**Product:** an FPV coaxial X8 multirotor: eight 10 inch propellers in four stacked pairs, flown by camera view.

**Who needs it and why**
- Integrators who add their own sensors or drop boxes and sell the result for survey, search and light carrying.
- They supply battery, handset and goggles, and repair craft in the field.

**Load and flight**
- Load: 3 kg, up to 170 x 70 mm in plan, slung below on 20 mm straps.
- Battery: six cells, 22.2 V, 10 Ah, 1.4 kg, 170 x 65 mm, on 20 mm straps; XT90 plug.
- Ten minutes loaded, at about 1,300 W.
- Thrust at 22.2 V or on a low pack: 90 N lasting, 150 N for one second.
- One failed motor-drive circuit must allow a controlled descent.

**Size and mass**
- At most 700 x 700 mm with propellers turning.
- At most 200 mm high with the video antenna, without battery and load.
- At most 2.2 kg without battery.

**Must accept trade spares**
- Motor foot: four M3 on a 19 mm circle. Propeller shaft: 5 mm, M5.
- Circuit boards: 30.5 x 30.5 mm, M3.
- Camera: 19 mm wide, M2, tilting 0 to 40 degrees by hand.
- Video transmitter: 25.5 x 25.5 mm, M2. Antenna: SMA.

**Use and service**
- Outdoors, -20 to +40 °C.
- A bent arm is changed with hand tools, with the electronics left in place.

**Business**
- 1,000 a year. Middle price: buyers compare cost per flight, not only purchase price.
- The maker has a general machine, sheet-metal and plastics shop, with casting, forging, rubber, printing, finishing and electronics suppliers. Nobody in that circle works carbon fibre.

---

**What the load asks of the rotors**

The craft should come to about 1.95 kg with wiring. With 1.4 kg of battery and 3 kg of load it takes off at 6.35 kg, or 62 N. Each arm is sized for both its propellers at full speed, 2 x 32 N = 64 N.

**Placing eight discs round a load**

1. *Motors on a 480 mm diagonal.* Neighbouring axes are 339 mm apart, so the 254 mm discs leave an 85 mm lane for battery and load.
   - At 400 mm, the discs would be only 55 mm apart at 85 mm from the centre, too narrow for the ends of a 70 mm load.
   - The 700 mm limit would allow 630 mm. The arm's free length would grow from 177 to 252 mm, and one of equal section would bend (252/177)³ = 2.9 times as far.

2. *The two rotors of a pair turn against each other.* The lower one takes back the upper one's swirl, and their torques on the arm tip subtract. Neighbours on one level also alternate, so each level balances by itself.

3. *Each motor has its own plate.* Two motors back to back on one bolt circle would hide each other's screws. Each is therefore screwed to a 1.5 mm plate first. The screw heads locate in a 19.5 mm square window in the arm, and four outer screws hold the plate from its own side.

**A light arm without carbon**

4. *7075-T6 aluminium, 22 x 10 mm, pocketed from below.* A 1 mm top skin, zigzag ribs and side walls that thin from 3 to 1.2 mm remain. Without the pockets each arm would weigh about 80 g more and the craft about 2.27 kg, over the limit.
   - Tip lift: 64 N x (0.177 m)³ / (3 x 47 N m²) = 2.5 mm.
   - Stress at the start of the shank: 64 N x 170 mm x 6.0 mm / 745 mm⁴ = 88 MPa.

5. *Roots clamped between two 1.5 mm 6061 plates.* The arm's inner end is forked round its board-stack screw. It can slide out while that screw and the boards stay in place.
   - The four inner root screws also hold two splayed legs of 2 mm sheet. Without them the craft would stand on its load or its lower shaft ends; they lift these ends 25 mm off the ground.
   - Standing at 6.6 kg, each leg bears 32 N x 31 mm / 18.6 mm³ = 53 MPa beside its window, a third of the sheet's yield stress. Hard landings are to be tested.

**Fitting camera, boards and antennas**

6. *The middle plate stops short of the nose.* At 40 degrees the camera and lens span 30 mm in height, while the main cage is 25 mm high. The nose uses the 36.5 mm between bottom and top plates instead. Two phenolic cheeks hold the camera, and a second screw in a curved slot ends its tilt.

7. *The stack sets the 25 mm posts.* Two power boards and the flight controller sit on grommets. The stack screws end 0.5 mm under the top plate.

8. *The video antenna is raked back.* Upright, it would reach about 272 mm above the ground. Raked and bent, it ends near 198 mm. The control antenna hangs 31 mm below the metal deck, a quarter wave at 2.4 GHz.

**Torque and current**

9. *Direct drive.* Hover takes about 0.13 N m per rotor, and 32 N of thrust takes 0.54 N m. The motor gives 0.3 N m lasting and 0.64 N m peak. At 0.0106 N m/A, 0.54 N m needs 51 A, within the drive's 60 A. Gears would add mass and wear without being needed.

10. *Two 5 x 11 x 5 mm bearings, 17.5 mm between centres.* They slide into the motor base and are bonded, which keeps their clearance. An O-ring between the shaft's foot washer and the nearer bearing preloads them by an estimated 35 N. The shaft is hardened 420 stainless.

11. *One power board for the upper motors, one for the lower.* A left and right split would tip the craft when a board failed. This split leaves one live rotor on every arm, two of each direction.

12. *The plug limits the current.* Each board may draw 45 A lasting, 60 A for 10 s, or 110 A for 1.5 s. I scale from hover, 762 W at the shafts for 59 N, with 85% drive efficiency:
    - lasting: 59 N x (0.85 x 22.2 V x 90 A / 762 W)^(2/3) = about 100 N;
    - burst, at 220 A: 183 N. At 200 A it would be 171 N, but only about 148 N on a low pack, 2 N short of the brief.

13. *Heat goes into the frame.* A board loses about 14 W at 45 A. Gap pads and two aluminium spreaders lead it to the middle plate and arms, which lie in the propellers' wash.

**Wires that can be unplugged**

- 8 AWG battery leads each split into two 12 AWG tails.
- Three 16 AWG wires run to each motor, above or below the arm under covers. Bullet connectors near the tip let a motor come off without soldering.
- The transmitter lead carries battery voltage and has five ways. The 5 V leads have four, so its wider plugs cannot enter their sockets.

**Making 1,000 a year**

- Hub plates, motor plates and spreaders: laser-cut 6061, anodised. Flat outlines need no press tool.
- Legs: laser-cut 5052, bent at a 3 mm radius, where 6061-T6 could crack, then anodised. The model slants the cut edges of their sloping part; the laser cuts them square to the sheet.
- Arms: milled underside up in one set-up. Pocket corners of 2.1 mm radius admit a 4 mm cutter.
- Top plate and cheeks: routed from 2 mm phenolic laminate.
- Motor base, bell cap, shaft and nose posts: turned from bar; base and cap are then milled. The flux ring is turned from steel tube.
- Propellers: glass-filled nylon, 4,000 of each hand, from one mould per hand.
- Antenna holder: printed in PA12, since its hood, sleeves and snap jaws would need a complicated mould.
- Wire covers: sawn from extruded polycarbonate channel. Rubber and thermal pads: die cut.
- Circuit boards: assembled and varnished, with sockets, wire pads, button and barometer masked.
- Bought: wound stators, magnets, bearings, posts, connectors, camera, radio units and fasteners.

**Order of assembly**

1. Press the nuts into the middle plate, then clamp the arms under it with the bottom plate, and the legs under that. Fit the stack screws.
2. Build and balance each bell. Complete each motor on its plate and screw it to the arm.
3. Solder wires and capacitors to the power boards on the bench. Stack boards, pads and spreaders, then join and cover the motor wires.
4. Fit the flight controller, end posts, antenna holder, transmitter, receiver and camera. Crimp the splices and plug in the harnesses.
5. Fit the middle posts, antennas, battery plug, top plate and pads.
6. Set current limits and the charge alarm, and reverse the lower motors. Check directions, then fit the propellers, all the same way up.

To change an arm, free the tape, unplug its motors, free the tie and covers, remove its root screw, leg screw and post screw, and slacken the stack screw. The leg's other screw keeps it on.

**Check against the brief**

- Load and battery room: met. The lane is 85 mm wide for a 70 mm load and a 65 mm battery, and the receiver mast starts 99 mm behind the centre, past the load's end at 85 mm. Strap slots are 25 mm long for 20 mm webbing.
- Size: met as drawn, 593 x 593 mm swept against 700 x 700, and about 198 mm high on its legs against 200. With 2 mm to spare, each antenna, spares included, must be bent to a height gauge.
- Mass: to be weighed. The parts add up to about 1.85 kg, plus 0.1 kg of wiring. That stays below 2.2 kg. Fuses, cooling, shielding, longer feet and stiffer arms must fit into the 0.25 kg left.
- Lasting thrust: missed on a low pack, by estimate. It is 100 N at 22.2 V, but about 100 x 148 / 171 = 87 N on a low pack. With the plug at its limit, the blade must need at least 5% less power; that only just gives 90 N and is to be tested.
- Burst thrust: not shown on a low pack. The estimate is 183 N at 22.2 V, but about 148 N x 1.1^(2/3) = 158 N on a low pack, only 5% over the 150 N asked. The hover power it scales from must be measured, and the blade improved further if that is higher. Both values are to be tested. The 1.5 s leave half a second to speed the rotors up.
- Ten minutes at 1,300 W: missed by estimate once charge is kept to land, and to be tested. 222 Wh / 1,300 W gives 10.2 minutes, with no reserve. The flight controller counts the charge and warns in the goggles with a fifth left to land on, so 0.8 x 10.2 = 8.2 minutes remain; may the buyer's pack grow?
- Failed drive circuit: missed if a whole board is lost, otherwise to be tested. Each remaining rotor must then lift 15.5 N. At full speed one takes 792 W for 32 N, so hovering draws 4 x 792 W x (15.5/32)^1.5 / (0.85 x 22.2 V) = 57 A. The other board allows that for 10 s, then the loaded craft must sink. Alone, on a low pack and at 6.6 kg with the craft at its 2.2 kg limit, it must be allowed 57 A x (171/148 x 6.6/6.35)^1.5 = 75 A for 40 s, enough to come down from the usual legal ceiling of 120 m at 3 m/s. That is (75/45)² = 2.8 times the heat, so its cooling must be improved and heat-tested over that time.
- Temperature: to be tested. The hottest board spot is estimated at 112 °C in 40 °C air.
- Trade spares and camera tilt: met by the hole patterns, shaft and 0 to 40 degree slot. A spare camera without a second M2 thread 5.5 mm behind its pivot still fits and tilts, but has no end stops.
- Arm change: the fork permits it; time and access are to be tested.
- Cost: not costed. Purchase price and cost per flight must be worked out before release.

Weak spots:

- The main supply has no fuse. Each board's plus tail must get one, so a short beyond it stops only four rotors. It must pass 110 A for 1.5 s and 75 A for 40 s; its type, and its room between splice and board, are to be worked out. That the other board and the flight controller ride out the voltage dip until it blows is to be tested; the battery leads stay unfused.
- A burst puts 220 A through a plug rated at 120 A for 10 s. From cold its heat is (220² x 1.5)/(120² x 10) = 50% of that rating, still to be proved, also on a hot plug.
- Arms are estimated to ring sideways at 112 Hz and in twist at 141 Hz, within rotor speeds. Loaded hover is at 233 x (7.75/32)^0.5 = 115 Hz, so the arms must be stiffened, sideways at least 1.6 times for 112 x 1.6^0.5 = 142 Hz, and shake-tested. But 90 N of lasting thrust turns the rotors at 233 x (11.25/32)^0.5 = 138 Hz, close to that and to the twist, so both must be moved further from it.
- The legs clear loads up to 65 mm deep. Deeper ones need longer legs, which must come off with the load.
- The legs stand only 100 mm long fore and aft. A lower blade tip is 34 mm up and 247 mm beyond the toes, so it meets the ground when the craft tips by 8 degrees. The feet must be made longer fore and aft. Landing with drift and on rough ground is to be tested.
- The motors are open to dust and rain, and the boards' sockets are not varnished. Shielding for both must be worked out, then tried in the wet.
- A 127 mm pitch at 14,000 rpm gives only 30 m/s, so this is no sprint craft.

**Next**

1. Ask the buyer about the pack, since its weight bears on the arms and current limits. Draw the fuses, arms, blade, board cooling, shielding, longer feet and longer legs; the model that follows has none of these changes yet, nor the current limit for a board left alone.
2. Test these, the limits and the alarm, and all else marked to be tested.
3. Release only after both.

design.py (build123d, millimetres) builds the pieces and their assembly, and ends with product, the parts list, where each made piece names the folder of its shop programs. Its other words: bodies: what moves as one, the first standing still; joins: how the copies of a body hold; joints: a tree, each at 0 in the pose drawn; holds_by: the pair that keeps a setting, or hand, or load; stops: copies that meet at the end of a range; cables: drawn only; order: each copy with the way it comes from, and how far; show: about six seconds of the product at work; carries: the load of its use; yearly: how many are made in a year; spec: the ratings, loads, sizes and flows of such a product; drives: what moves each axis; tools: tool points with their payload; balances: it walks, flies, swims or balances. Part 1 of 2:

FILE: design.py
"""Coaxial X8 FPV multirotor with 10 inch propellers. The nose points to -x, the left side is -y."""
import math

from build123d import *


# ---------------------------------------------------------------- holes
M2, M3, M5 = 2, 3, 5
M2_CLEAR, M3_CLEAR = 2.4, 3.3
PRESS_NUT_HOLE, PRESS_NUT_D, PRESS_NUT_H, PRESS_NUT_SHANK = 4.2, 6.3, 1.5, 0.9
LEAD_IN = 0.3

# ---------------------------------------------------------------- motor, z from its foot
BOLT_CIRCLE = 19  # four M3, the usual foot of a 3115 motor
FOOT_D, FOOT_H, SCALLOP_R, SCALLOP_AT = 25, 4.5, 5, 14
COLLAR_D, TUBE_D, TUBE_TOP, TUBE_BORE = 15, 14, 26, 9.6
BEARING_BORE, BEARING_D, BEARING_W, INNER_RING_D, BALL_D = 5, 11, 5, 6.9, 1.6  # 685 ZZ
BEARING_Z = (3.5, TUBE_TOP - BEARING_W)
STATOR_D, STATOR_H, STATOR_Z, SLOTS = 31, 15, 9, 12
YOKE_D, TOOTH_W, SHOE_T, SLOT_MOUTH = 18, 2.4, 1, 2
COIL_R, COIL_W, END_TURN = (9.2, 13.9), (4.6, 7), 2.4
TAIL_R, TAIL_Z, TAIL_PITCH = 16, 4, 3
POLES, AIR_GAP, MAGNET_ARC = 14, 0.25, 17.5
BELL_D, RING_BORE, RING_Z, RING_H = 37, 34, 7, 19  # the ring's wall carries the magnets' flux from pole to pole
CAP_Z = RING_Z + RING_H
SPIGOT_BORE, CEILING, CAP_RIM, CAP_H, CAP_BEVEL = 32, 1, 1.5, 4, 2.5
SPIGOT_L, FINGER_L, MAGNET_SLOT = CAP_Z - STATOR_Z - STATOR_H, 2, 5.25  # the magnets stop on the spigot, between its fingers
PUTTY_ARC, PUTTY_T = 20, 1
SPOKES, SPOKE_W, WINDOW_R, WINDOW_FILLET = 6, 3, (8.5, 15), 1.7
SEAT_D, SEAT_Z = 14, 31.5
TEETH, TOOTH_H, RELIEF_D, RELIEF_H = 24, 0.4, 9, 0.5  # the seat bites into the propeller's hub
FLANGE_D, FLANGE_T, PROP_NUT_H = 11.5, 1, 6
SHAFT_D, SHAFT_TOP, SHAFT_COLLAR_D, SHAFT_PRESS, THREAD_Z = 5, 46, 6.6, 0.025, 36
JOURNAL_D, FOOT_THREAD, FOOT_DRILL = 4.994, 6.5, 9  # g5, slides through the bearings
O_RING_CORD, O_RING_SQUEEZE = 1, 0.25  # about 35 N of preload on the bearings
SHAFT_FOOT = BEARING_Z[0] - O_RING_CORD + O_RING_SQUEEZE  # the washer is screwed against the shaft's end, so the balls take no clamping load
SEAT_BORE, GLUE_GAP = 11.02, 0.04  # the bearings slide in and are bonded, which leaves them their clearance

# ---------------------------------------------------------------- propeller, 10 x 5 inch
BLADES, HUB_D, HUB_H, HUB_BORE, BLADE_EDGE, CAMBER = 3, 14, 7.5, 5.1, 0.6, 0.04
CORES, CORE_R, CORE_D, CORE_TIP_D, CORE_DEPTH = 6, 4.8, 2.2, 1.9, 5.5  # pockets under the hub
# radius, chord, blade angle, thickness, height of mid-chord, its lead ahead of the blade's axis
BLADE = [(4, 9.5, 20, 3.8, 3.4, 0), (12, 13.5, 26, 3.4, 3.3, 0), (20, 18.5, 27, 3, 2.6, 0), (30, 22, 24.5, 2.6, 2.1, 0),
         (42, 23, 21, 2.3, 2.4, 0), (55, 22, 18, 2.1, 2.7, -0.5), (70, 20, 15.5, 1.9, 3, -1), (85, 17, 13, 1.7, 3.2, -1),
         (100, 13.5, 11.5, 1.4, 3.2, -0.5), (112, 9.5, 10, 1.2, 3.1, 0), (121, 6, 9.5, 1, 3, 0.5), (127, 2.5, 9, 0.9, 3, 1)]

# ---------------------------------------------------------------- arms, r along an arm and t across it
REACH = 240
ARM_T, ARM_HALF, ROOT_HALF, TIP_HALF = 10, 11, 16, 18
SHEET_T, PLATE_T = 1.5, 2  # aluminium, laminate
ROOT_START, ROOT_END, SHANK, TIP_START, TIP_END, MOTOR_PLATE_START = 8, 46, (70, 206), 227, 264, 213
MITRE_GAP, FORK_W, HEAD_ROOM, HEAD_ROOM_R, SHAFT_ROOM_D = 0.3, 4.4, 19.5, 2.5, 9
TRUSS_R, BAYS, SIDE_WALL, SKIN, RIB, POCKET_R = (63, 212), 8, (3, 1.2), 1, 1.2, 2.1
ROOT_WALL, BOSS = 1.5, 3.3
TIP_SCREWS = [(r, s * t) for r, t in ((259, 13), (219.5, 9.5)) for s in (1, -1)]
CLAMP_R, CLAMP_T, OUTER_CLAMP_R, LOBE_END, LOBE_HALF, WAIST = 38, 10, 56, 63, 6, 31
COVER_R, COVER_W, COVER_H, COVER_WALL, COVER_FOOT = (96, 186), 21, 5, 1, 1.4
BULLET_R, BULLET_L, BULLET_D, BULLET_PITCH, BULLET_PIN, BULLET_IN = 187, 19, 5, 5.2, 3.5, 7  # 3.5 mm bullet connectors in their sleeves
TAPE_R, TAPE_W, TAPE_T = 196, 15, 0.4
ARM_TIE_R, TIE_W, TIE_T, TIE_HEAD = 82, 2.5, 1, 4
# heading of each arm: front left, front right, rear right, rear left
ARMS = {"front left": 225, "front right": 135, "rear right": 45, "rear left": 315}

# ---------------------------------------------------------------- legs, z from the ground
LEG_RISE, LEG_T, LEG_BEND = 25, 2, 3  # the lower shafts end this far above the ground
LEG_Y, LEG_HALF = (28, 44, 80, 90), (25, 50)  # inner edge, two bends, outer edge; half the width at the belly and at the ground
LEG_WINDOW, LEG_WINDOW_Y = (36, 20), 64

# ---------------------------------------------------------------- levels
MID = LEG_RISE + SHAFT_TOP + SHEET_T + ARM_T / 2
FLOOR, ARM_TOP = MID - ARM_T / 2, MID + ARM_T / 2
BELLY, DECK = FLOOR - SHEET_T, ARM_TOP + SHEET_T
POST_H, POST_D, POST_THREAD, POST_DRILL = 25, 5, 7.5, 10
ROOF = DECK + POST_H
NOSE_POST_H, NOSE_POST_D, NOSE_POST_WAIST, NOSE_POST_LAND = ROOF - FLOOR, 5.5, 4, 5

# ---------------------------------------------------------------- body
BODY_END, NOSE_END, BODY_HALF, NECK_HALF, EAR_HALF = 122, 125, 21, 17.5, 24.5
END_POST_X, END_POST_Y = 116, 16
NOTCH_X, NOTCH_HALF = (-113, 103), 11.5  # in the top plate: the camera looks up through one, the battery leads rise through the other
PAD_X, PAD_L, PAD_W, PAD_T, PAD_CORNER = (0, 73), 46, 24, 4, 3
STRAP_SLOT, STRAP_Y = (25, 3), 14  # for 20 mm webbing
PAYLOAD_X, TONGUE_END, KEY_HOLE_D = 50, 74, 4  # two straps draw the load against two pads under the belly
HUB_WINDOW_D, LOBE_WINDOW = 22, (22, 9)
BELLY_WINDOWS = [(-86, 20, 26)]  # x, length, width
DECK_WINDOWS = [(56, 14, 20)]
ROOF_HOLE_X, ROOF_HOLE_D = -73, 7
CAMERA_X, CAMERA_Z, CAMERA_W, CAMERA_L, CAMERA_TILT, TILT_RANGE = -105, 90.5, 19, 16, 10, (0, 40)
LENS_D, LENS_L, CAMERA_THREAD = 14, 11, 4
STOP_R, STOP_SLOT = 5.5, 2.2  # a second screw in a curved slot ends the tilt
CHEEK_L, CHEEK_WAIST, CHEEK_WINDOW, TAB_L, TAB_PLAY, RELIEF_R = 24, 2.5, (10, 5), 8, 0.3, 1.1
CHEEK_Y = (CAMERA_W + PLATE_T) / 2

# ---------------------------------------------------------------- boards
STACK = 30.5  # the standard 30.5 x 30.5 stack, M3
BOARD_T, GROMMET_D, GROMMET_NECK, GROMMET_FLANGE = 1.6, 6, 4, 2
GROMMET_H = BOARD_T + 2 * GROMMET_FLANGE
BOARD_Z = [DECK + PRESS_NUT_H + GROMMET_FLANGE + k * GROMMET_H + (k > 0) * SHEET_T for k in range(3)]
POWER_L, POWER_W, TAB_END, LUG_END, LUG_Y, BOARD_CORNER = 52, 50, 31.5, 36, (6, 13), 2
BURST_AMPS = 110  # the most that a power board may draw, at full thrust
PHASE_X, PHASE_Y, PHASE_HOLE = (3.1, 9.1, 22.2), 22.9, 1.8
TERMINAL_X, TERMINAL_Y, TERMINAL, TERMINAL_HOLE = 30.5, sum(LUG_Y) / 2, (10, 6), 2.8  # an open pad, with a hole for the bent end of its lead
FET_Y, FET_W = 17.6, 6  # the transistors stand in a row along each side of a power board, on both faces
SPREADER_Y, DECK_PAD_T, SPREADER_PAD_T = (11.5, 20.5), 3, 1.2
CAN_D, CAN_L, CAN_X, CAN_PIN_X, CAN_PITCH, CAN_LEAD, CAN_HOLE, CAN_RISE = 10, 20, 32.5, 28.5, 5, 0.6, 1, 1.4
CAN_Z = BOARD_Z[0] + BOARD_T + CAN_RISE
CAN_TIE_X, CAN_PAD, TIE_SLOT = 44, (12, 8), (5, 2.2)
CONTROLLER_W = 39
SOCKET_PITCH, SOCKET_L, SOCKET_H, SOCKET_INSET, PLUG_H, PLUG_IN, PLUG_OUT, PLUG_GRIP = 1, 4.25, 2.9, 0.8, 1.9, 3, 2, 0.04  # JST SH
VIDEO_WAYS = 5  # this lead carries the battery's voltage, so its plugs differ from those of the 5 V units
# sockets: ways, middle of the mouth, the way it faces
POWER_SOCKET = (7, (SOCKET_INSET - POWER_L / 2, 0), 180)
MOUTH = CONTROLLER_W / 2 - SOCKET_INSET
CONTROLLER_SOCKETS = {"lower motors": (7, (-MOUTH, -5.6), 180), "upper motors": (7, (-MOUTH, 5.6), 180),
                      "camera": (4, (-4.5, MOUTH), 90), "receiver": (4, (4.5, MOUTH), 90), "video": (VIDEO_WAYS, (MOUTH, 0), 0)}
VIDEO_X, VIDEO_W, VIDEO_PATTERN, VIDEO_LEG, VIDEO_H, VIDEO_FINS = 80, 36, 25.5, 3, 8, 9  # 25.5 x 25.5, M2
RECEIVER_X, RECEIVER = 84, (20, 13, 4.5)
DIPOLE_X, DIPOLE_DROP, DIPOLE_SPAN, DIPOLE_D, DIPOLE_HUB = 103, 31, 62, 2.5, (5, 10, 5)  # a quarter wave under the deck

# ---------------------------------------------------------------- tail
SMA_D, SMA_HEX, SMA_AT, SMA_RAKE = 6.35, 8, (126, 0, 97.5), 50  # SMA, 1/4-36 UNS
HOLDER_WALL, HOLDER_HALF, HOLDER_FACE, SLEEVE_D, SLEEVE_PLAY = 2, 8, 6, 8.5, 0.3
SADDLE_H, SADDLE_L, SADDLE_Y = 16.5, 11, 3.5
MAST_W, JAW_T, BARB, GROOVE_W = 8, 1.2, 0.4, 2.5
SMA_NUT_T, COUPLING_AT, COUPLING_L, JACK_L = 1.6, 3, 8, 8
STALK_D, STALK_RISE, STALK_BEND_R, STALK_RAKE, STALK_L = 3.6, 22, 70, 23, 91
FERRULE_D, FERRULE_L, DOME_D, DOME_L = 5.5, 8, 34, 18
PLUG_AT, PLUG_RAKE, PLUG_ROLL, PLUG_PINS = (157, 13.5, 129.5), 35, 20, 11  # XT90
PLUG_BODY, PLUG_SHEATH = (22, 21, 10.5), (18, 19, 8.5)

# ---------------------------------------------------------------- wires
PHASE_D, TAIL_D, LEAD_D, SIGNAL_D, COAX_D = 3, 4.5, 6.5, 0.8, 1.4  # 16, 12 and 8 AWG in silicone; 28 AWG
PHASE_PITCH, PHASE_LIFT = 3.2, 1.6
SPLICE_X, SPLICE_Y, SPLICE_Z, SPLICE = 71, 6, 102, (14, 10.5, 7)

# Neighbours on one level turn opposite ways, so the torques of each power board's four rotors cancel.
# Each lower propeller has the other hand than the one above it, turns against it and takes its swirl back out
# Each rotor: arm, level (1 upper, -1 lower), sense from above (1 anticlockwise), heading of a parked blade
ROTORS = [("front left", 1, 1, 52), ("front left", -1, -1, 78), ("front right", 1, -1, 61), ("front right", -1, 1, 119),
          ("rear right", 1, 1, 29), ("rear right", -1, -1, 59), ("rear left", 1, -1, 102), ("rear left", -1, 1, 22)]

UP = (Align.CENTER, Align.CENTER, Align.MIN)
DOWN = (Align.CENTER, Align.CENTER, Align.MAX)
AHEAD = (Align.MIN, Align.CENTER, Align.CENTER)


def turned(point, angle):
    """A point of the plan, turned about the origin."""
    c, s = math.cos(math.radians(angle)), math.sin(math.radians(angle))
    return (point[0] * c - point[1] * s, point[0] * s + point[1] * c)


def four(x, y):
    return [(-x, -y), (-x, y), (x, y), (x, -y)]


def both_sides(half):
    """A closed outline from its half on +y."""
    return half + [(x, -y) for x, y in reversed(half) if y]


STACK_HOLES = four(STACK / 2, STACK / 2)
MID_POSTS = four(*turned((CLAMP_R, -CLAMP_T), 45))
LEG_HOLES, ROOT_HOLES = four(*turned((CLAMP_R, CLAMP_T), 45)), four(*turned((OUTER_CLAMP_R, 0), 45))
CLAMP_HOLES = LEG_HOLES + ROOT_HOLES
NOSE_POSTS = [(-END_POST_X, s * END_POST_Y) for s in (-1, 1)]
TAIL_POSTS = [(END_POST_X, s * END_POST_Y) for s in (-1, 1)]
MOTOR_HOLES = [turned((BOLT_CIRCLE / 2, 0), 45 + 90 * k) for k in range(4)]
VIDEO_HOLES = four(VIDEO_PATTERN / 2, VIDEO_PATTERN / 2)
LOBE = [turned(p, 45) for p in ((ROOT_END, -ROOT_HALF), (LOBE_END, -LOBE_HALF), (LOBE_END, LOBE_HALF), (ROOT_END, ROOT_HALF))]
LOBE_ROOT = WAIST - ROOT_HALF * math.sqrt(2)
FORK_R = STACK / math.sqrt(2)
CAN_TIE_Y = CAN_D / 2 + TAIL_D + 0.2


# ================================================================ frame
def arm_pockets():
    """One round the root's bosses; then triangles between ribs that zigzag, inside walls that thin toward the tip."""
    (start, end), inner = TRUSS_R, [ARM_HALF - wall for wall in SIDE_WALL]
    nodes = [(start + (end - start) * k / BAYS, (-1) ** k * (inner[0] + (inner[1] - inner[0]) * k / BAYS)) for k in range(BAYS + 1)]
    side, fork = ROOT_HALF - ROOT_WALL, FORK_W / 2 + ROOT_WALL
    root = [(OUTER_CLAMP_R - BOSS, BOSS), (start - ROOT_WALL, BOSS), (start - ROOT_WALL, inner[0] + ROOT_WALL), (CLAMP_R + BOSS, side - 0.5),
            (CLAMP_R + BOSS, CLAMP_T - BOSS), (CLAMP_R - BOSS, CLAMP_T - BOSS), (CLAMP_R - BOSS, side), (ROOT_HALF + 1, side),
            (ROOT_HALF + 1 - side + fork, fork), (FORK_R + fork, fork)]
    with BuildSketch() as pockets:
        Polygon(*both_sides([(end, inner[1]), (start, inner[0])]), align=None)
        for a, b in zip(nodes, nodes[1:]):
            SlotCenterPoint(((a[0] + b[0]) / 2, (a[1] + b[1]) / 2), b, RIB, mode=Mode.SUBTRACT)
        Polygon(*both_sides(root), align=None)
        fillet(pockets.vertices(), POCKET_R)
    return pockets.sketch


def arm_windows():
    """Right through the tip, where the motor plates cover them."""
    ring, (outer_r, outer_t), (inner_r, inner_t) = HEAD_ROOM / 2 + RIB, TIP_SCREWS[0], TIP_SCREWS[2]
    with BuildSketch() as windows:
        for r0, t0, r1, t1 in ((TRUSS_R[1] + RIB, BOSS - inner_t, REACH - ring, inner_t - BOSS), (REACH + ring, BOSS - outer_t, TIP_END - RIB, outer_t - BOSS),
                               (inner_r + 5.5, ring, outer_r - BOSS, TIP_HALF - RIB), (inner_r + 5.5, RIB - TIP_HALF, outer_r - BOSS, -ring)):
            with Locations((r0, t0)):
                Rectangle(r1 - r0, t1 - t0, align=Align.MIN)
        fillet(windows.vertices(), POCKET_R)
        with Locations((REACH, 0)):  # the four heads of a motor's screws pilot and clock it here
            RectangleRounded(HEAD_ROOM, HEAD_ROOM, HEAD_ROOM_R)
    return windows.sketch


def make_arm():
    half = [(ROOT_START, ROOT_START - MITRE_GAP), (ROOT_HALF + MITRE_GAP, ROOT_HALF), (ROOT_END, ROOT_HALF), (SHANK[0], ARM_HALF),
            (SHANK[1], ARM_HALF), (TIP_START, TIP_HALF), (TIP_END, TIP_HALF)]
    with BuildPart() as arm:
        with BuildSketch() as plan:
            Polygon(*both_sides(half)[::-1], align=None)
            fillet([v for v in plan.vertices() if abs(abs(v.Y) - ARM_HALF) < 0.01], 30)
            fillet([v for v in plan.vertices() if v.X < ROOT_END + 1 or v.X > TIP_START - 1], 2)
            SlotCenterPoint((0, 0), (FORK_R, 0), FORK_W, mode=Mode.SUBTRACT)  # an arm is changed with the stack in place
            with Locations((CLAMP_R, CLAMP_T), (CLAMP_R, -CLAMP_T), (OUTER_CLAMP_R, 0)):
                Circle(M3_CLEAR / 2, mode=Mode.SUBTRACT)
            with Locations(*TIP_SCREWS):  # tapped through, for each motor plate's own screws
                Circle(M3 / 2, mode=Mode.SUBTRACT)
            add(arm_windows(), mode=Mode.SUBTRACT)
        extrude(amount=ARM_T)
        extrude(arm_pockets(), amount=ARM_T - SKIN, dir=(0, 0, 1), mode=Mode.SUBTRACT)
    return arm.part


def make_motor_plate():
    start_half = ARM_HALF + (TIP_HALF - ARM_HALF) * (MOTOR_PLATE_START - SHANK[1]) / (TIP_START - SHANK[1])
    half = [(MOTOR_PLATE_START - REACH, start_half), (TIP_START - REACH, TIP_HALF), (TIP_END - REACH, TIP_HALF)]
    with BuildPart() as plate:
        with BuildSketch() as plan:
            Polygon(*both_sides(half)[::-1], align=None)
            fillet(plan.vertices(), 2)
            with Locations(*MOTOR_HOLES, *[(r - REACH, t) for r, t in TIP_SCREWS]):
                Circle(M3_CLEAR / 2, mode=Mode.SUBTRACT)
            Circle(SHAFT_ROOM_D / 2, mode=Mode.SUBTRACT)
        extrude(amount=SHEET_T)
    return plate.part


def hub_outline(nose, tail):
    """Four lobes over the arm roots, and a deck that runs so far ahead and astern; 0 for none."""
    def side(end):
        return [(end, BODY_HALF), (LOBE[0][0], BODY_HALF), *LOBE[1:], (LOBE_ROOT, WAIST)] if end else [(WAIST, LOBE_ROOT), *LOBE, (LOBE_ROOT, WAIST)]
    with BuildSketch() as plan:
        Polygon(*both_sides(side(tail) + [(-x, y) for x, y in side(nose)[::-1]]), align=None)
        fillet(plan.vertices(), 5)
        Circle(HUB_WINDOW_D / 2, mode=Mode.SUBTRACT)
        with PolarLocations(CLAMP_R, 4, 45):
            SlotOverall(*LOBE_WINDOW, mode=Mode.SUBTRACT)
    return plan.sketch


def cheek_slots():
    """The play lies outside: the camera's screws draw the tabs against the inner walls."""
    with BuildSketch() as slots:
        with Locations(*[(CAMERA_X, s * (CHEEK_Y + TAB_PLAY / 2)) for s in (1, -1)]):
            SlotCenterToCenter(TAB_L + TAB_PLAY, PLATE_T + TAB_PLAY)
    return slots.sketch


def make_bottom_plate():
    with BuildPart() as plate:
        with BuildSketch():
            add(hub_outline(NOSE_END, TONGUE_END))
            add(cheek_slots(), mode=Mode.SUBTRACT)
            with Locations(*STACK_HOLES, *MID_POSTS, *CLAMP_HOLES, *NOSE_POSTS):
                Circle(M3_CLEAR / 2, mode=Mode.SUBTRACT)
            with Locations(*four(PAYLOAD_X, STRAP_Y)):
                SlotOverall(*STRAP_SLOT, mode=Mode.SUBTRACT)
            with Locations(*[(VIDEO_X + x, y) for x, y in VIDEO_HOLES if x < 0]):  # a key reaches the transmitter's screws
                Circle(KEY_HOLE_D / 2, mode=Mode.SUBTRACT)
            for x, length, width in BELLY_WINDOWS:
                with Locations((x, 0)):
                    RectangleRounded(length, width, 4, mode=Mode.SUBTRACT)
        extrude(amount=SHEET_T)
    return plate.part


def make_middle_plate():
    with BuildPart() as plate:
        with BuildSketch():
            add(hub_outline(0, BODY_END))
            with Locations(*STACK_HOLES, *CLAMP_HOLES):
                Circle(PRESS_NUT_HOLE / 2, mode=Mode.SUBTRACT)
            with Locations(*MID_POSTS, *TAIL_POSTS):
                Circle(M3_CLEAR / 2, mode=Mode.SUBTRACT)
            with Locations(*[(VIDEO_X + x, y) for x, y in VIDEO_HOLES]):
                Circle(M2_CLEAR / 2, mode=Mode.SUBTRACT)
            with Locations(*[(CAN_TIE_X, s * (CAN_TIE_Y + TIE_T / 2)) for s in (1, -1)]):
                SlotOverall(*TIE_SLOT, mode=Mode.SUBTRACT)
            with Locations((DIPOLE_X, 0)):  # the receiver antenna's mast goes down through here
                RectangleRounded(DIPOLE_HUB[0] + 2 * JAW_T + 1.5, MAST_W + 1.5, 1, mode=Mode.SUBTRACT)
            for x, length, width in DECK_WINDOWS:
                with Locations((x, 0)):
                    RectangleRounded(length, width, 4, mode=Mode.SUBTRACT)
        extrude(amount=SHEET_T)
    return plate.part


def make_top_plate():
    ear = MID_POSTS[2][0]
    half = [(NOTCH_X[1], NOTCH_HALF), (BODY_END, NOTCH_HALF), (BODY_END, BODY_HALF), (ear + 14, BODY_HALF), (ear + 5, EAR_HALF), (ear - 5, EAR_HALF),
            (ear - 14, BODY_HALF), (14 - ear, BODY_HALF), (5 - ear, EAR_HALF), (-5 - ear, EAR_HALF), (-20 - ear, NECK_HALF), (ROOF_HOLE_X, BODY_HALF),
            (-BODY_END, BODY_HALF), (-BODY_END, NOTCH_HALF), (NOTCH_X[0], NOTCH_HALF)]
    with BuildPart() as plate:
        with BuildSketch() as plan:
            Polygon(*both_sides(half), align=None)
            fillet([v for v in plan.vertices() if abs(v.X) < PAD_X[1] + 1], 15)
            fillet([v for v in plan.vertices() if abs(v.X) > PAD_X[1] + PAD_L / 2], 4)
            add(cheek_slots(), mode=Mode.SUBTRACT)
            with Locations(*MID_POSTS, *NOSE_POSTS, *TAIL_POSTS):
                Circle(M3_CLEAR / 2, mode=Mode.SUBTRACT)
            with Locations((ROOF_HOLE_X, 0)):
                Circle(ROOF_HOLE_D / 2, mode=Mode.SUBTRACT)
            with Locations(*[(x, s * STRAP_Y) for x in PAD_X for s in (1, -1)]):
                SlotOverall(*STRAP_SLOT, mode=Mode.SUBTRACT)
        extrude(amount=PLATE_T)
    return plate.part


def make_camera_cheek():
    """Drawn flat, with the camera's pivot at the origin."""
    low, high = FLOOR - CAMERA_Z, ROOF - CAMERA_Z
    middle, tab = (low + high) / 2, TAB_L / 2
    with BuildPart() as cheek:
        with BuildSketch() as plan:
            with BuildLine():
                for s in (1, -1):
                    ThreePointArc((s * CHEEK_L / 2, low), (s * (CHEEK_L / 2 - CHEEK_WAIST), middle), (s * CHEEK_L / 2, high))
                for z, tab_h in ((low, -SHEET_T), (high, PLATE_T)):
                    Polyline((-CHEEK_L / 2, z), (-tab, z), (-tab, z + tab_h), (tab, z + tab_h), (tab, z), (CHEEK_L / 2, z))
            make_face()
            with Locations(*[(s * (tab + RELIEF_R), z) for s in (1, -1) for z in (low, high)]):  # lets the shoulders seat
                Circle(RELIEF_R, mode=Mode.SUBTRACT)
            with Locations((0, high - 7), (0, low + 7)):
                SlotOverall(*CHEEK_WINDOW, mode=Mode.SUBTRACT)
            Circle(M2_CLEAR / 2, mode=Mode.SUBTRACT)
            short = math.degrees((STOP_SLOT - M2) / 2 / STOP_R)
            with BuildLine(mode=Mode.PRIVATE):
                swing = CenterArc((0, 0), STOP_R, short - TILT_RANGE[1], TILT_RANGE[1] - TILT_RANGE[0] - 2 * short)
            SlotArc(swing, STOP_SLOT, mode=Mode.SUBTRACT)
        extrude(amount=PLATE_T)
    return cheek.part


def make_post():
    with BuildPart() as post:
        Cylinder(POST_D / 2, POST_H, align=UP)
        chamfer(post.edges().filter_by(GeomType.CIRCLE), LEAD_IN)
        add(post_holes(POST_H), mode=Mode.SUBTRACT)
    return post.part


def make_nose_post():
    r, h = NOSE_POST_D / 2, NOSE_POST_H
    with BuildPart() as post:
        with BuildSketch(Plane.XZ):
            with BuildLine():
                Polyline((r, NOSE_POST_LAND), (r, LEAD_IN), (r - LEAD_IN, 0), (0, 0), (0, h), (r - LEAD_IN, h), (r, h - LEAD_IN), (r, h - NOSE_POST_LAND))
                ThreePointArc((r, h - NOSE_POST_LAND), (NOSE_POST_WAIST / 2, h / 2), (r, NOSE_POST_LAND))
            make_face()
        revolve(axis=Axis.Z)
        add(post_holes(h), mode=Mode.SUBTRACT)
    return post.part


def tapped_hole(thread, drilled):
    """A blind M3 hole from z = 0 upward, with its tap drill."""
    with BuildPart() as hole:
        with BuildSketch(Plane.XZ):
            Polygon((0, 0), (M3 / 2, 0), (M3 / 2, thread), (1.25, thread), (1.25, drilled - 0.75), (0, drilled), align=None)
        revolve(axis=Axis.Z)
    return hole.part


def post_holes(height):
    hole = tapped_hole(POST_THREAD, POST_DRILL)
    return [hole, mirror(hole, Plane.XY.offset(height / 2), mode=Mode.PRIVATE)]


def make_leg():
    """Bent from sheet and drawn in place: it splays from the belly, beside the load and between the discs."""
    (inner, bend, toe, outer), (narrow, wide), t = LEG_Y, LEG_HALF, LEG_T
    shift = t * math.tan(math.atan2(BELLY - t, toe - bend) / 2)
    hollow, full = [(bend - shift, BELLY - t), (toe, t)], [(bend, BELLY), (toe - shift, 0)]
    with BuildPart() as leg:
        with BuildSketch(Plane.YZ) as section:
            Polygon((inner, BELLY - t), hollow[0], full[1], (outer, 0), (outer, t), hollow[1], full[0], (inner, BELLY), align=None)
            for corners, r in ((hollow, LEG_BEND), (full, LEG_BEND + t)):
                fillet([v for v in section.vertices() if any(math.dist((v.X, v.Y), p) < 0.01 for p in corners)], r)
        extrude(amount=wide, both=True)
        with BuildSketch(Plane.XY.offset(-1)) as plan:
            Polygon((-narrow, inner), (narrow, inner), (narrow, bend), (wide, toe), (wide, outer), (-wide, outer), (-wide, toe), (-narrow, bend), align=None)
            fillet(plan.vertices(), 4)
            with Locations(*[p for p in LEG_HOLES if p[1] > 0]):
                Circle(M3_CLEAR / 2, mode=Mode.SUBTRACT)
            with Locations((0, LEG_WINDOW_Y)):
                RectangleRounded(*LEG_WINDOW, 4, mode=Mode.SUBTRACT)
        extrude(amount=BELLY + 2, mode=Mode.INTERSECT)
    return leg.part


def make_battery_pad():
    with BuildPart() as pad:
        with BuildSketch():
            RectangleRounded(PAD_L, PAD_W, PAD_CORNER)
        extrude(amount=PAD_T)
    return pad.part


COVER_SECTION = [(s * y, z) for s in (1, -1) for y, z in (
    (COVER_W / 2 - COVER_FOOT, COVER_H - COVER_WALL), (COVER_W / 2 - COVER_FOOT, 0), (COVER_W / 2, 0),
    (COVER_W / 2, COVER_H - COVER_WALL), (COVER_W / 2 - COVER_WALL, COVER_H))[::s]]


def make_wire_cover():
    with BuildPart() as cover:
        with BuildSketch(Plane.YZ):
            Polygon(*COVER_SECTION, align=None)
        extrude(amount=COVER_R[1] - COVER_R[0], dir=(1, 0, 0))
    return cover.part


SMA_PLANE = Plane(SMA_AT, x_dir=(0, 1, 0), z_dir=(math.cos(math.radians(SMA_RAKE)), 0, math.sin(math.radians(SMA_RAKE))))


def make_antenna_holder():
    """Two sleeves for the tail posts, and a hood between them whose raked face carries the SMA jack and whose sides hold its flats.
    The battery leads are tied on its saddle, and its mast holds the receiver's antenna clear of the metal."""
    face = Plane(Pos(-END_POST_X, 0, -DECK) * SMA_PLANE.location)
    spot = lambda up, out: (lambda p: (p.X, p.Z))(face.from_local_coords((0, up, out)))
    top, knee = spot(HOLDER_FACE, 0), spot(-HOLDER_FACE - 2, 0)
    top_in, knee_in = spot(HOLDER_FACE, -HOLDER_WALL), spot(-HOLDER_FACE - 1, -HOLDER_WALL)
    mast, seat, gap = DIPOLE_X - END_POST_X, DIPOLE_HUB[2] / 2 - SHEET_T - DIPOLE_DROP, DIPOLE_HUB[0] / 2 + 0.1
    under = SADDLE_H - HOLDER_WALL
    jaw = [(0, seat), (gap, seat), (gap, seat - DIPOLE_HUB[2] + 0.3), (gap - BARB - 0.1, seat - DIPOLE_HUB[2] - 0.1), (gap + 0.3, seat - DIPOLE_HUB[2] - 1.6),
           (gap + JAW_T, seat - DIPOLE_HUB[2] - 1.6), (gap + JAW_T, seat + 2), (gap, seat + 4), (gap, 0)]
    with BuildPart() as holder:
        with BuildSketch(Plane.XZ):
            Polygon((mast - gap, 0), (knee[0], 0), knee, top, (HOLDER_WALL, top[1] - 2), (-HOLDER_WALL, top[1] - 2), (-HOLDER_WALL, HOLDER_WALL),
                    (mast - gap, HOLDER_WALL), align=None)
        extrude(amount=HOLDER_HALF, both=True)
        Box(2 * HOLDER_WALL, 2 * END_POST_Y, SADDLE_H, align=UP)
        with Locations((0, END_POST_Y), (0, -END_POST_Y)):
            Cylinder(SLEEVE_D / 2, POST_H, align=UP)
            Cylinder((POST_D + SLEEVE_PLAY) / 2, POST_H, align=UP, mode=Mode.SUBTRACT)
        with BuildSketch(Plane.XZ):
            Polygon((mast + gap, 0), (knee[0] - HOLDER_WALL, 0), (knee[0] - HOLDER_WALL, knee_in[1]), knee_in, top_in,
                    (HOLDER_WALL, top[1] - 2 - HOLDER_WALL), (mast + gap, top_in[1] - 6), align=None)
        extrude(amount=(SMA_HEX + SLEEVE_PLAY) / 2, both=True, mode=Mode.SUBTRACT)
        with BuildSketch(face):
            Circle((SMA_D + SLEEVE_PLAY) / 2)
        extrude(amount=-HOLDER_WALL, mode=Mode.SUBTRACT)
        with BuildSketch(Plane.XZ.offset(-SADDLE_Y)):  # the saddle, with a lip that keeps the tie on
            Polygon((0, SADDLE_H), (-SADDLE_L, SADDLE_H), (-SADDLE_L, under - 1), (1.2 - SADDLE_L, under - 1), (1.2 - SADDLE_L, under), (0, under), align=None)
        extrude(amount=LEAD_D, both=True)
        with BuildSketch(Plane.XZ):
            Polygon(*[(mast + x, z) for x, z in jaw], *[(mast - x, z) for x, z in jaw[:0:-1]], align=None)
        extrude(amount=MAST_W / 2, both=True)
        with Locations((mast + 1, 0, seat)):  # the antenna's lead lies in this groove
            Box(2 * gap, GROOVE_W, -seat - SHEET_T, align=(Align.MAX, Align.CENTER, Align.MIN), mode=Mode.SUBTRACT)
    return holder.part


# ================================================================ motor
def make_motor_base():
    r, seat, c = TUBE_D / 2 - GLUE_GAP / 2, SEAT_BORE / 2, LEAD_IN
    with BuildPart() as base:
        with BuildSketch(Plane.XZ):
            Polygon((seat + c, 0), (FOOT_D / 2, 0), (FOOT_D / 2, FOOT_H - c), (FOOT_D / 2 - c, FOOT_H), (COLLAR_D / 2, FOOT_H),
                    (COLLAR_D / 2, STATOR_Z), (r, STATOR_Z), (r, TUBE_TOP - c), (r - c, TUBE_TOP), (seat + c, TUBE_TOP),
                    (seat, TUBE_TOP - c), (seat, BEARING_Z[1]), (TUBE_BORE / 2, BEARING_Z[1]), (TUBE_BORE / 2, BEARING_Z[0] + BEARING_W),
                    (seat, BEARING_Z[0] + BEARING_W), (seat, c), align=None)
        revolve(axis=Axis.Z)
        with PolarLocations(SCALLOP_AT, 4):  # air comes in here, and the leads go out
            Cylinder(SCALLOP_R, FOOT_H, align=UP, mode=Mode.SUBTRACT)
        with Locations(*MOTOR_HOLES):
            Cylinder(M3 / 2, FOOT_H, align=UP, mode=Mode.SUBTRACT)
    return base.part


def make_stator_core():
    with BuildPart() as core:
        with BuildSketch(Plane.XY.offset(STATOR_Z)):
            Circle(STATOR_D / 2)
            Circle(STATOR_D / 2 - SHOE_T, mode=Mode.SUBTRACT)
            with PolarLocations(STATOR_D / 2, SLOTS, 180 / SLOTS):
                Rectangle(4 * SHOE_T, SLOT_MOUTH, mode=Mode.SUBTRACT)
            with PolarLocations((STATOR_D - SHOE_T) / 4, SLOTS):
                Rectangle((STATOR_D - SHOE_T) / 2, TOOTH_W)
            Circle(YOKE_D / 2)
            Circle(TUBE_D / 2, mode=Mode.SUBTRACT)
        extrude(amount=STATOR_H)
    return core.part


def make_winding():
    """Twelve coils, the ring of wire that joins them, and three tails toward -x."""
    with BuildPart() as coil:
        for r, w in zip(COIL_R, COIL_W):
            with BuildSketch(Plane.YZ.offset(r)):
                RectangleRounded(w, STATOR_H + 2 * END_TURN, 2.2)
        loft()
        Box(STATOR_D, TOOTH_W, STATOR_H, mode=Mode.SUBTRACT)
    ring_z, ring_r = STATOR_Z - END_TURN, sum(COIL_R) / 2
    tail_r = ring_r + 0.5
    with BuildPart() as winding:
        with Locations((0, 0, STATOR_Z + STATOR_H / 2)), PolarLocations(0, SLOTS):
            add(coil.part)
        with BuildSketch(Plane.XY.offset(ring_z - 0.4)):
            Circle(ring_r + 1)
            Circle(ring_r - 0.5, mode=Mode.SUBTRACT)
        extrude(amount=1.2)
        for y in (-TAIL_PITCH, 0, TAIL_PITCH):
            with Locations((-tail_r, y, TAIL_Z - 0.9)):
                Cylinder(0.9, ring_z - TAIL_Z + 1.2, align=UP)
            with Locations(Location((-tail_r, y, TAIL_Z), (0, -90, 0))):
                Cylinder(0.7, TAIL_R - tail_r, align=UP)
    return winding.part


def make_magnet():
    with BuildPart() as magnet:
        with BuildSketch(Plane.XZ):
            with Locations((STATOR_D / 2 + AIR_GAP, STATOR_Z)):
                Rectangle((RING_BORE - GLUE_GAP - STATOR_D) / 2 - AIR_GAP, STATOR_H, align=Align.MIN)
        revolve(axis=Axis.Z, revolution_arc=MAGNET_ARC)
    return magnet.part


def make_flux_ring():
    with BuildPart() as ring:
        Cylinder(BELL_D / 2, RING_H, align=UP)
        Cylinder(RING_BORE / 2, RING_H, align=UP, mode=Mode.SUBTRACT)
        chamfer(ring.edges().filter_by(GeomType.CIRCLE).group_by(Axis.Z)[0], LEAD_IN)
    return ring.part


def cap_windows():
    with BuildSketch() as windows:
        Circle(WINDOW_R[1])
        Circle(WINDOW_R[0], mode=Mode.SUBTRACT)
        with PolarLocations(BELL_D / 4, SPOKES):
            Rectangle(BELL_D / 2, SPOKE_W, mode=Mode.SUBTRACT)
        fillet(windows.vertices(), WINDOW_FILLET)
    return windows.sketch


def make_bell_cap():
    """z = 0 is the shoulder that lies on the flux ring."""
    r, spigot, bore, seat, c = BELL_D / 2, (RING_BORE - GLUE_GAP) / 2, SHAFT_D / 2, SEAT_Z - CAP_Z, LEAD_IN
    end = -SPIGOT_L - FINGER_L
    with BuildPart() as cap:
        with BuildSketch(Plane.XZ):
            Polygon((bore + c, CEILING), (SPIGOT_BORE / 2, CEILING), (SPIGOT_BORE / 2, end), (spigot - c, end), (spigot, end + c),
                    (spigot, 0), (r, 0), (r, CAP_RIM), (r - CAP_BEVEL, CAP_H), (SEAT_D / 2, CAP_H), (SEAT_D / 2, seat), (RELIEF_D / 2, seat),
                    (RELIEF_D / 2, seat - RELIEF_H), (bore, seat - RELIEF_H), (bore, CEILING + c), align=None)
        revolve(axis=Axis.Z)
        extrude(cap_windows(), amount=seat, mode=Mode.SUBTRACT)
        with Locations((0, 0, end)), PolarLocations(spigot, POLES, MAGNET_ARC / 2):
            Box(5, MAGNET_SLOT, FINGER_L, align=UP, mode=Mode.SUBTRACT)
        with Locations((0, 0, seat)), PolarLocations((RELIEF_D + SEAT_D) / 4, TEETH):
            Box((SEAT_D - RELIEF_D) / 2 + 1, TOOTH_H * math.sqrt(2), TOOTH_H * math.sqrt(2), rotation=(45, 0, 0), mode=Mode.SUBTRACT)
    return cap.part


def make_balance_putty():
    """Each bonded bell is spun on a balancer and brought to grade G6.3, 0.2 g mm, by a dab on its light side."""
    with BuildPart() as dab:
        with BuildSketch(Plane.XZ):
            with Locations((SPIGOT_BORE / 2 - PUTTY_T, CEILING - 2 * PUTTY_T)):
                Rectangle(PUTTY_T - GLUE_GAP / 2, 2 * PUTTY_T, align=Align.MIN)
        revolve(axis=Axis.Z, revolution_arc=PUTTY_ARC)
    return dab.part


def make_shaft():
    """The prop nut clamps propeller and cap on the collar; the washer on its foot holds an O-ring against the lower bearing."""
    r, journal, fit, collar, foot, c = SHAFT_D / 2, JOURNAL_D / 2, (SHAFT_D + SHAFT_PRESS) / 2, SHAFT_COLLAR_D / 2, SHAFT_FOOT, LEAD_IN
    with BuildPart() as shaft:
        with BuildSketch(Plane.XZ):
            Polygon((0, foot), (journal - c, foot), (journal, foot + c), (journal, TUBE_TOP), (collar, TUBE_TOP), (collar, CAP_Z + CEILING),
                    (fit, CAP_Z + CEILING), (fit, SEAT_Z), (r, SEAT_Z), (r, SHAFT_TOP - 0.6), (r - 0.6, SHAFT_TOP), (0, SHAFT_TOP), align=None)
        revolve(axis=Axis.Z)
        with Locations((0, 0, foot)):
            add(tapped_hole(FOOT_THREAD, FOOT_DRILL), mode=Mode.SUBTRACT)
    return shaft.part


def blade_section(row, hand):
    """The back and the face of a blade at one radius, each from the trailing to the leading edge."""
    r, chord, angle, thick, height, lead = row
    back, face = [], []
    for s in (0, 0.2, 0.4, 0.6, 0.78, 0.92, 1):
        y, z = turned(((s - 0.5) * chord, 0), angle)
        z += height + 4 * CAMBER * chord * s * (1 - s)
        half = BLADE_EDGE / 2 + (thick - BLADE_EDGE) * 1.3 * s * math.sqrt(1 - s)
        back.append((r, hand * (y + lead), z + half))
        face.append((r, hand * (y + lead), z - half))
    return back, face


def hub_cores():
    with BuildPart() as cores:
        with PolarLocations(CORE_R, CORES, 180 / CORES):
            Cone(CORE_D / 2, CORE_TIP_D / 2, CORE_DEPTH, align=UP)
    return cores.part


def propeller(hand):
    """hand 1 lifts when it turns anticlockwise, seen from above."""
    with BuildPart() as blade:
        for row in BLADE:
            back, face = ([(y, z) for _, y, z in side] for side in blade_section(row, hand))
            with BuildSketch(Plane.YZ.offset(row[0])):
                with BuildLine():
                    Spline(back)
                    Line(back[-1], face[-1])
                    Spline(face[::-1])
                    Line(face[0], back[0])
                make_face()
        loft()
    with BuildPart() as prop:
        Cylinder(HUB_D / 2, HUB_H, align=UP)
        with PolarLocations(0, BLADES):
            add(blade.part)
        Cylinder(HUB_BORE / 2, HUB_H, align=UP, mode=Mode.SUBTRACT)
        add(hub_cores(), mode=Mode.SUBTRACT)
    return prop.part


def make_propeller_ccw():
    return propeller(1)


def make_propeller_cw():
    return propeller(-1)


# ================================================================ electrics
def make_power_board():
    half = [(TAB_END, LUG_Y[0]), (LUG_END, LUG_Y[0]), (LUG_END, LUG_Y[1]), (POWER_L / 2, LUG_Y[1]), (POWER_L / 2, POWER_W / 2), (-POWER_L / 2, POWER_W / 2)]
    with BuildPart() as board:
        with BuildSketch() as plan:
            Polygon(*both_sides(half), align=None)
            fillet(plan.vertices(), BOARD_CORNER)
            for d, spots in ((GROMMET_NECK, STACK_HOLES), (PHASE_HOLE, [p for x in PHASE_X for p in four(x, PHASE_Y)]),
                             (TERMINAL_HOLE, [(TERMINAL_X, s * TERMINAL_Y) for s in (1, -1)]), (CAN_HOLE, [(CAN_PIN_X, s * CAN_PITCH / 2) for s in (1, -1)])):
                with Locations(*spots):
                    Circle(d / 2, mode=Mode.SUBTRACT)
        extrude(amount=BOARD_T)
    return board.part


def make_heat_spreader():
    """A bar between the grommets of the two power boards, along one row of transistors."""
    with BuildPart() as bar:
        with BuildSketch():
            with Locations((0, sum(SPREADER_Y) / 2)):
                RectangleRounded(POWER_L - 1, SPREADER_Y[1] - SPREADER_Y[0], 1)
            with Locations(*[(x, y) for x, y in STACK_HOLES if y > 0]):
                Circle(M3_CLEAR / 2, mode=Mode.SUBTRACT)
        extrude(amount=SHEET_T)
    return bar.part


def thermal_pad_outline():
    """Over one row of transistors, notched round two grommets."""
    low, high, notch = FET_Y - FET_W / 2, SPREADER_Y[1], GROMMET_D / 2 + 0.4
    half = [(POWER_L / 2 - 1, high), (POWER_L / 2 - 1, low), (STACK / 2 + notch, low), (STACK / 2 + notch, STACK / 2 + notch),
            (STACK / 2 - notch, STACK / 2 + notch), (STACK / 2 - notch, low)]
    return half + [(-x, y) for x, y in half[::-1]]


def thermal_pad(thick):
    with BuildPart() as pad:
        with BuildSketch():
            Polygon(*thermal_pad_outline()[::-1], align=None)
        extrude(amount=thick)
    return pad.part


def make_deck_pad():
    return thermal_pad(DECK_PAD_T)


def make_spreader_pad():
    return thermal_pad(SPREADER_PAD_T)


def make_flight_controller():
    with BuildPart() as board:
        with BuildSketch():
            RectangleRounded(CONTROLLER_W, CONTROLLER_W, BOARD_CORNER)
            with Locations(*STACK_HOLES):
                Circle(GROMMET_NECK / 2, mode=Mode.SUBTRACT)
        extrude(amount=BOARD_T)
    return board.part


def capacitor(rise):
    """Lies behind its board, its axis this far above the board's top; the leads are bent down into the holes."""
    with BuildPart() as can:
        with Locations(Location((CAN_X - CAN_PIN_X, 0, rise), (0, 90, 0))):
            Cylinder(CAN_D / 2, CAN_L, align=UP)
        fillet(can.edges().filter_by(GeomType.CIRCLE), 0.8)
        for y in (CAN_PITCH / 2, -CAN_PITCH / 2):
            with BuildLine():
                FilletPolyline((0, y, -BOARD_T - 0.5), (0, y, rise), (CAN_X - CAN_PIN_X + 1, y, rise), radius=1)
            with BuildSketch(Plane((0, y, -BOARD_T - 0.5))):
                Circle(CAN_LEAD / 2)
            sweep()
    return can.part


def make_lower_capacitor():
    return capacitor(CAN_RISE)


def make_upper_capacitor():
    return capacitor(CAN_Z + CAN_D - BOARD_Z[1] - BOARD_T)


def make_capacitor_pad():
    with BuildPart() as pad:
        Box(*CAN_PAD, CAN_Z - CAN_D / 2 - DECK, align=UP)
    return pad.part


def make_grommet():
    with BuildPart() as grommet:
        Cylinder(GROMMET_D / 2, GROMMET_H, align=UP)
        fillet(grommet.edges().filter_by(GeomType.CIRCLE), 0.6)
        with BuildSketch(Plane.XY.offset(GROMMET_FLANGE)):
            Circle(GROMMET_D / 2)
            Circle(GROMMET_NECK / 2, mode=Mode.SUBTRACT)
        extrude(amount=BOARD_T, mode=Mode.SUBTRACT)
        Cylinder(M3 / 2, GROMMET_H, align=UP, mode=Mode.SUBTRACT)
    return grommet.part


def make_phase_socket():
    """On the wire from the board, which comes in at the origin."""
    with BuildPart() as socket:
        with BuildSketch():
            Polygon((0, 0), (0, PHASE_D / 2 + 0.3), (2, BULLET_D / 2), (BULLET_L - 6, BULLET_D / 2), (BULLET_L - 6, BULLET_PIN / 2),
                    (BULLET_L - 6 - BULLET_IN, BULLET_PIN / 2), (BULLET_L - 6 - BULLET_IN, 0), align=None)
        revolve(axis=Axis.X)
    return socket.part


def make_phase_plug():
    """On the wire from the motor; its sprung pin is drawn a little into the socket."""
    with BuildPart() as plug:
        with BuildSketch():
            Polygon((BULLET_L, 0), (BULLET_L, PHASE_D / 2 + 0.3), (BULLET_L - 2, BULLET_D / 2), (BULLET_L - 6, BULLET_D / 2), (BULLET_L - 6, (BULLET_PIN + PLUG_GRIP) / 2),
                    (BULLET_L - 5 - BULLET_IN, (BULLET_PIN + PLUG_GRIP) / 2), (BULLET_L - 5.5 - BULLET_IN, 1), (BULLET_L - 5.5 - BULLET_IN, 0), align=None)
        revolve(axis=Axis.X)
    return plug.part


def make_splice():
    """Two tails side by side go in at the origin, and one battery lead comes out along +x."""
    with BuildPart() as splice:
        with BuildSketch(Plane.YZ):
            SlotOverall(*SPLICE[1:])
        extrude(amount=SPLICE[0])
        fillet(splice.faces().filter_by(Plane.YZ).edges(), 0.2)
    return splice.part

def plug_nose(ways, grip=0):
    """The part of a JST SH plug that goes in; the mouth is at the origin and faces +x. One rib keys it."""
    with BuildPart() as nose:
        with Locations((-PLUG_IN, 0, 0)):
            Box(PLUG_IN, (ways + 1) * SOCKET_PITCH + grip, PLUG_H, align=AHEAD)
        with Locations((-PLUG_IN, (ways + 1) * SOCKET_PITCH / 2, -PLUG_H / 4)):
            Box(PLUG_IN, 0.4, PLUG_H / 2, align=AHEAD)
    return nose.part


def make_socket(ways):
    with BuildPart() as socket:
        with Locations((-SOCKET_L, 0, 0)):
            Box(SOCKET_L, (ways + 2) * SOCKET_PITCH, SOCKET_H, align=AHEAD)
        add(plug_nose(ways), mode=Mode.SUBTRACT)
    return socket.part


def make_plug(ways):
    with BuildPart() as plug:
        add(plug_nose(ways, PLUG_GRIP))
        Box(PLUG_OUT, (ways + 2) * SOCKET_PITCH, PLUG_H + 0.6, align=AHEAD)
    return plug.part


CAMERA_HOLES = [(x, s) for s in (-1, 1) for x in (0, STOP_R)]
CAMERA_SOCKET = Location((CAMERA_L / 2, 0, 5))
VIDEO_SOCKET = Location((-VIDEO_W / 2, 0, VIDEO_LEG + 3), (0, 0, 180))
RECEIVER_SOCKET = Location((RECEIVER[0] / 2, 0, RECEIVER[2] / 2))
VIDEO_COAX = (VIDEO_W / 2 + 3, 0, VIDEO_LEG + 2)


def make_camera():
    """A 19 mm camera, its pivot at the origin, looking toward -x."""
    with BuildPart() as camera:
        Box(CAMERA_L, CAMERA_W, CAMERA_W)
        fillet(camera.edges().filter_by(Axis.X), 2)
        chamfer(camera.faces().sort_by(Axis.X)[0].edges(), 1.5)
        front = -CAMERA_L / 2
        with BuildSketch():
            Polygon((front, 0), (front, 6), (front - 5, 6), (front - 5, LENS_D / 2), (front - LENS_L + 0.5, LENS_D / 2),
                    (front - LENS_L, LENS_D / 2 - 0.5), (front - LENS_L, 5), (front - LENS_L + 1, 4.5), (front - LENS_L + 0.3, 0), align=None)
        revolve(axis=Axis.X)
        with Locations(*[Location((x, s * CAMERA_W / 2, 0), (-s * 90, 0, 0)) for x, s in CAMERA_HOLES]):
            Cylinder(M2 / 2, CAMERA_THREAD, align=DOWN, mode=Mode.SUBTRACT)
        with Locations(CAMERA_SOCKET):
            add(plug_nose(4), mode=Mode.SUBTRACT)
    return camera.part


def make_video_transmitter():
    with BuildPart() as unit:
        with BuildSketch(Plane.XY.offset(VIDEO_LEG)):
            RectangleRounded(VIDEO_W, VIDEO_W, 3)
        extrude(amount=VIDEO_H)
        with Locations((0, 0, VIDEO_LEG + VIDEO_H)), GridLocations(0, VIDEO_W / (VIDEO_FINS + 1), 1, VIDEO_FINS - 1):
            Box(VIDEO_W, 2, 3, align=DOWN, mode=Mode.SUBTRACT)
        with Locations(*VIDEO_HOLES):
            Cylinder(2.2, VIDEO_LEG, align=UP)
            Cylinder(M2 / 2, 5, align=UP, mode=Mode.SUBTRACT)
        with Locations(Location(VIDEO_COAX, (0, 90, 0))):
            Cylinder(1.8, 3, align=DOWN)
        with Locations(VIDEO_SOCKET):
            add(plug_nose(VIDEO_WAYS), mode=Mode.SUBTRACT)
    return unit.part


def make_receiver():
    with BuildPart() as unit:
        Box(*RECEIVER, align=UP)
        fillet(unit.edges().filter_by(Axis.X), 1)
        with Locations(RECEIVER_SOCKET):
            add(plug_nose(4), mode=Mode.SUBTRACT)
    return unit.part


def make_receiver_antenna():
    with BuildPart() as dipole:
        Box(*DIPOLE_HUB, align=UP)
        fillet(dipole.edges().filter_by(Axis.Y), 1)
        with Locations(Location((0, 0, DIPOLE_HUB[2] / 2), (90, 0, 0))):
            Cylinder(DIPOLE_D / 2, DIPOLE_SPAN)
    return dipole.part


def make_antenna_jack():
    """SMA bulkhead jack; z = 0 is the outer face of the wall that it passes."""
    with BuildPart() as jack:
        with BuildSketch(Plane.XY.offset(-HOLDER_WALL)):
            RegularPolygon(SMA_HEX / 2, 6, major_radius=False, rotation=30)
        extrude(amount=-2)
        with Locations((0, 0, -HOLDER_WALL)):
            Cylinder(SMA_D / 2, HOLDER_WALL + JACK_L, align=UP)
            Cylinder(1.6, 7, align=DOWN)
    return jack.part


def sma_nut(height):
    with BuildPart() as nut:
        add(hexagon(SMA_HEX, height))
        Cylinder(SMA_D / 2, height, align=UP, mode=Mode.SUBTRACT)
    return nut.part


def make_jack_nut():
    return sma_nut(SMA_NUT_T)


def make_antenna_coupling():
    with BuildPart() as coupling:
        add(hexagon(SMA_HEX, COUPLING_L))
        Cylinder(SMA_D / 2, JACK_L - COUPLING_AT, align=UP, mode=Mode.SUBTRACT)
    return coupling.part


def make_video_antenna():
    """A semi-rigid stalk from the coupling along z, bent toward -y, with the radiator under its dome."""
    start, bend_angle = Vector(0, 0, STALK_RISE), math.radians(SMA_RAKE - STALK_RAKE)
    way = Vector(0, -math.sin(bend_angle), math.cos(bend_angle))
    bent = start + Vector(0, math.cos(bend_angle) - 1, math.sin(bend_angle)) * STALK_BEND_R
    with BuildPart() as antenna:
        with BuildLine():
            Line((0, 0, 0), start)
            TangentArc(start, bent, tangent=(0, 0, 1))
            Line(bent, bent + way * STALK_L)
        with BuildSketch():
            Circle(STALK_D / 2)
        sweep()
        Cylinder(FERRULE_D / 2, FERRULE_L, align=UP)
        with BuildSketch(Plane(bent + way * STALK_L, x_dir=(1, 0, 0), z_dir=Vector(1, 0, 0).cross(way))) as dome:
            Polygon((0, -FERRULE_L), (FERRULE_D / 2 - 0.5, -FERRULE_L), (FERRULE_D / 2, 0), (DOME_D / 2, 2), (DOME_D / 2 - 1, DOME_L - 2),
                    (0, DOME_L), align=None)
            fillet([v for v in dome.vertices() if v.X > DOME_D / 4], 4)
        revolve(axis=Axis(bent, way))
    return antenna.part


def make_battery_plug():
    """XT90 with its sheath; the leads come in at the origin and the pins point along +x."""
    with BuildPart() as plug:
        for start, (length, width, height) in ((0, PLUG_SHEATH), (PLUG_SHEATH[0], PLUG_BODY)):
            with BuildSketch(Plane.YZ.offset(start)) as section:
                Rectangle(width, height)
                chamfer(section.vertices().group_by(Axis.X)[-1], 2.5)
                fillet(section.vertices().group_by(Axis.X)[0], 1)
            extrude(amount=length)
        mouth = plug.faces().sort_by(Axis.X)[-1]
        with BuildSketch(mouth):
            add(mouth)
            offset(amount=-1)
        extrude(amount=-12, mode=Mode.SUBTRACT)
        with Locations(*[Location((PLUG_SHEATH[0] + PLUG_BODY[0] - 12, s * PLUG_PINS / 2, 0), (0, 90, 0)) for s in (1, -1)]):
            Cylinder(2.25, 10, align=UP)
    return plug.part


def band(half, thick, width):
    """A strip wound round an outline in the plane YZ."""
    with BuildSketch() as inside:
        Polygon(*half, *[(-y, z) for y, z in reversed(half)], align=None)
    with BuildPart() as strip:
        with BuildSketch(Plane.YZ):
            add(inside.sketch)
            offset(amount=thick)
            add(inside.sketch, mode=Mode.SUBTRACT)
        extrude(amount=width / 2, both=True)
    return strip.part


def round_arm(spread, lift):
    """Half the outline of an arm with its wires."""
    return [(spread, -ARM_T / 2 - lift), (ARM_HALF, -ARM_T / 2), (ARM_HALF, ARM_T / 2), (spread, ARM_T / 2 + lift)]


def make_arm_tape():
    return band(round_arm(BULLET_PITCH + BULLET_D / 3, BULLET_D), TAPE_T, TAPE_W)


def make_arm_tie():
    with BuildPart() as tie:
        add(band(round_arm(1.5 * PHASE_PITCH, PHASE_LIFT + PHASE_D / 2 + 0.1), TIE_T, TIE_W))
        with Locations((0, ARM_HALF + TIE_T / 2 + 1.5, -2)):
            Box(TIE_HEAD, 3, TIE_HEAD)
            Box(TIE_W, TIE_T, 10, align=DOWN)
    return tie.part


def make_capacitor_tie():
    """Through the deck, round both capacitors and the four tails, which it relieves of pull; z = 0 is the deck."""
    top = CAN_Z + 1.5 * CAN_D - DECK
    with BuildPart() as tie:
        add(band([(CAN_TIE_Y, -SHEET_T), (CAN_TIE_Y, top - 5.5), (CAN_D / 5, top)], TIE_T, TIE_W))
        with Locations((0, 0, -SHEET_T - TIE_T / 2)):
            Box(TIE_HEAD, TIE_HEAD, 3, align=DOWN)
    return tie.part


def make_lead_tie():
    """Round both battery leads and the saddle, whose top is z = 0."""
    side = LEAD_D + 0.3
    with BuildPart() as tie:
        add(band([(side, -HOLDER_WALL), (side, LEAD_D - 1), (side - 2, LEAD_D + 1.3)], TIE_T, TIE_W))
        with Locations((0, -side - TIE_T / 2 - 1.5, LEAD_D / 2)):
            Box(TIE_HEAD, 3, TIE_HEAD)
    return tie.part


# ================================================================ standard parts
def hexagon(flats, height):
    corner = flats / math.sqrt(3)
    bevel = (corner - flats / 2) * math.tan(math.radians(30))
    with BuildPart() as prism:
        with BuildSketch():
            RegularPolygon(flats / 2, 6, major_radius=False)
        extrude(amount=height)
        with BuildSketch(Plane.XZ):
            Polygon((0, 0), (flats / 2 - 0.1, 0), (corner + 0.1, bevel + 0.1), (corner + 0.1, height - bevel - 0.1), (flats / 2 - 0.1, height), (0, height), align=None)
        revolve(axis=Axis.Z, mode=Mode.INTERSECT)
    return prism.part
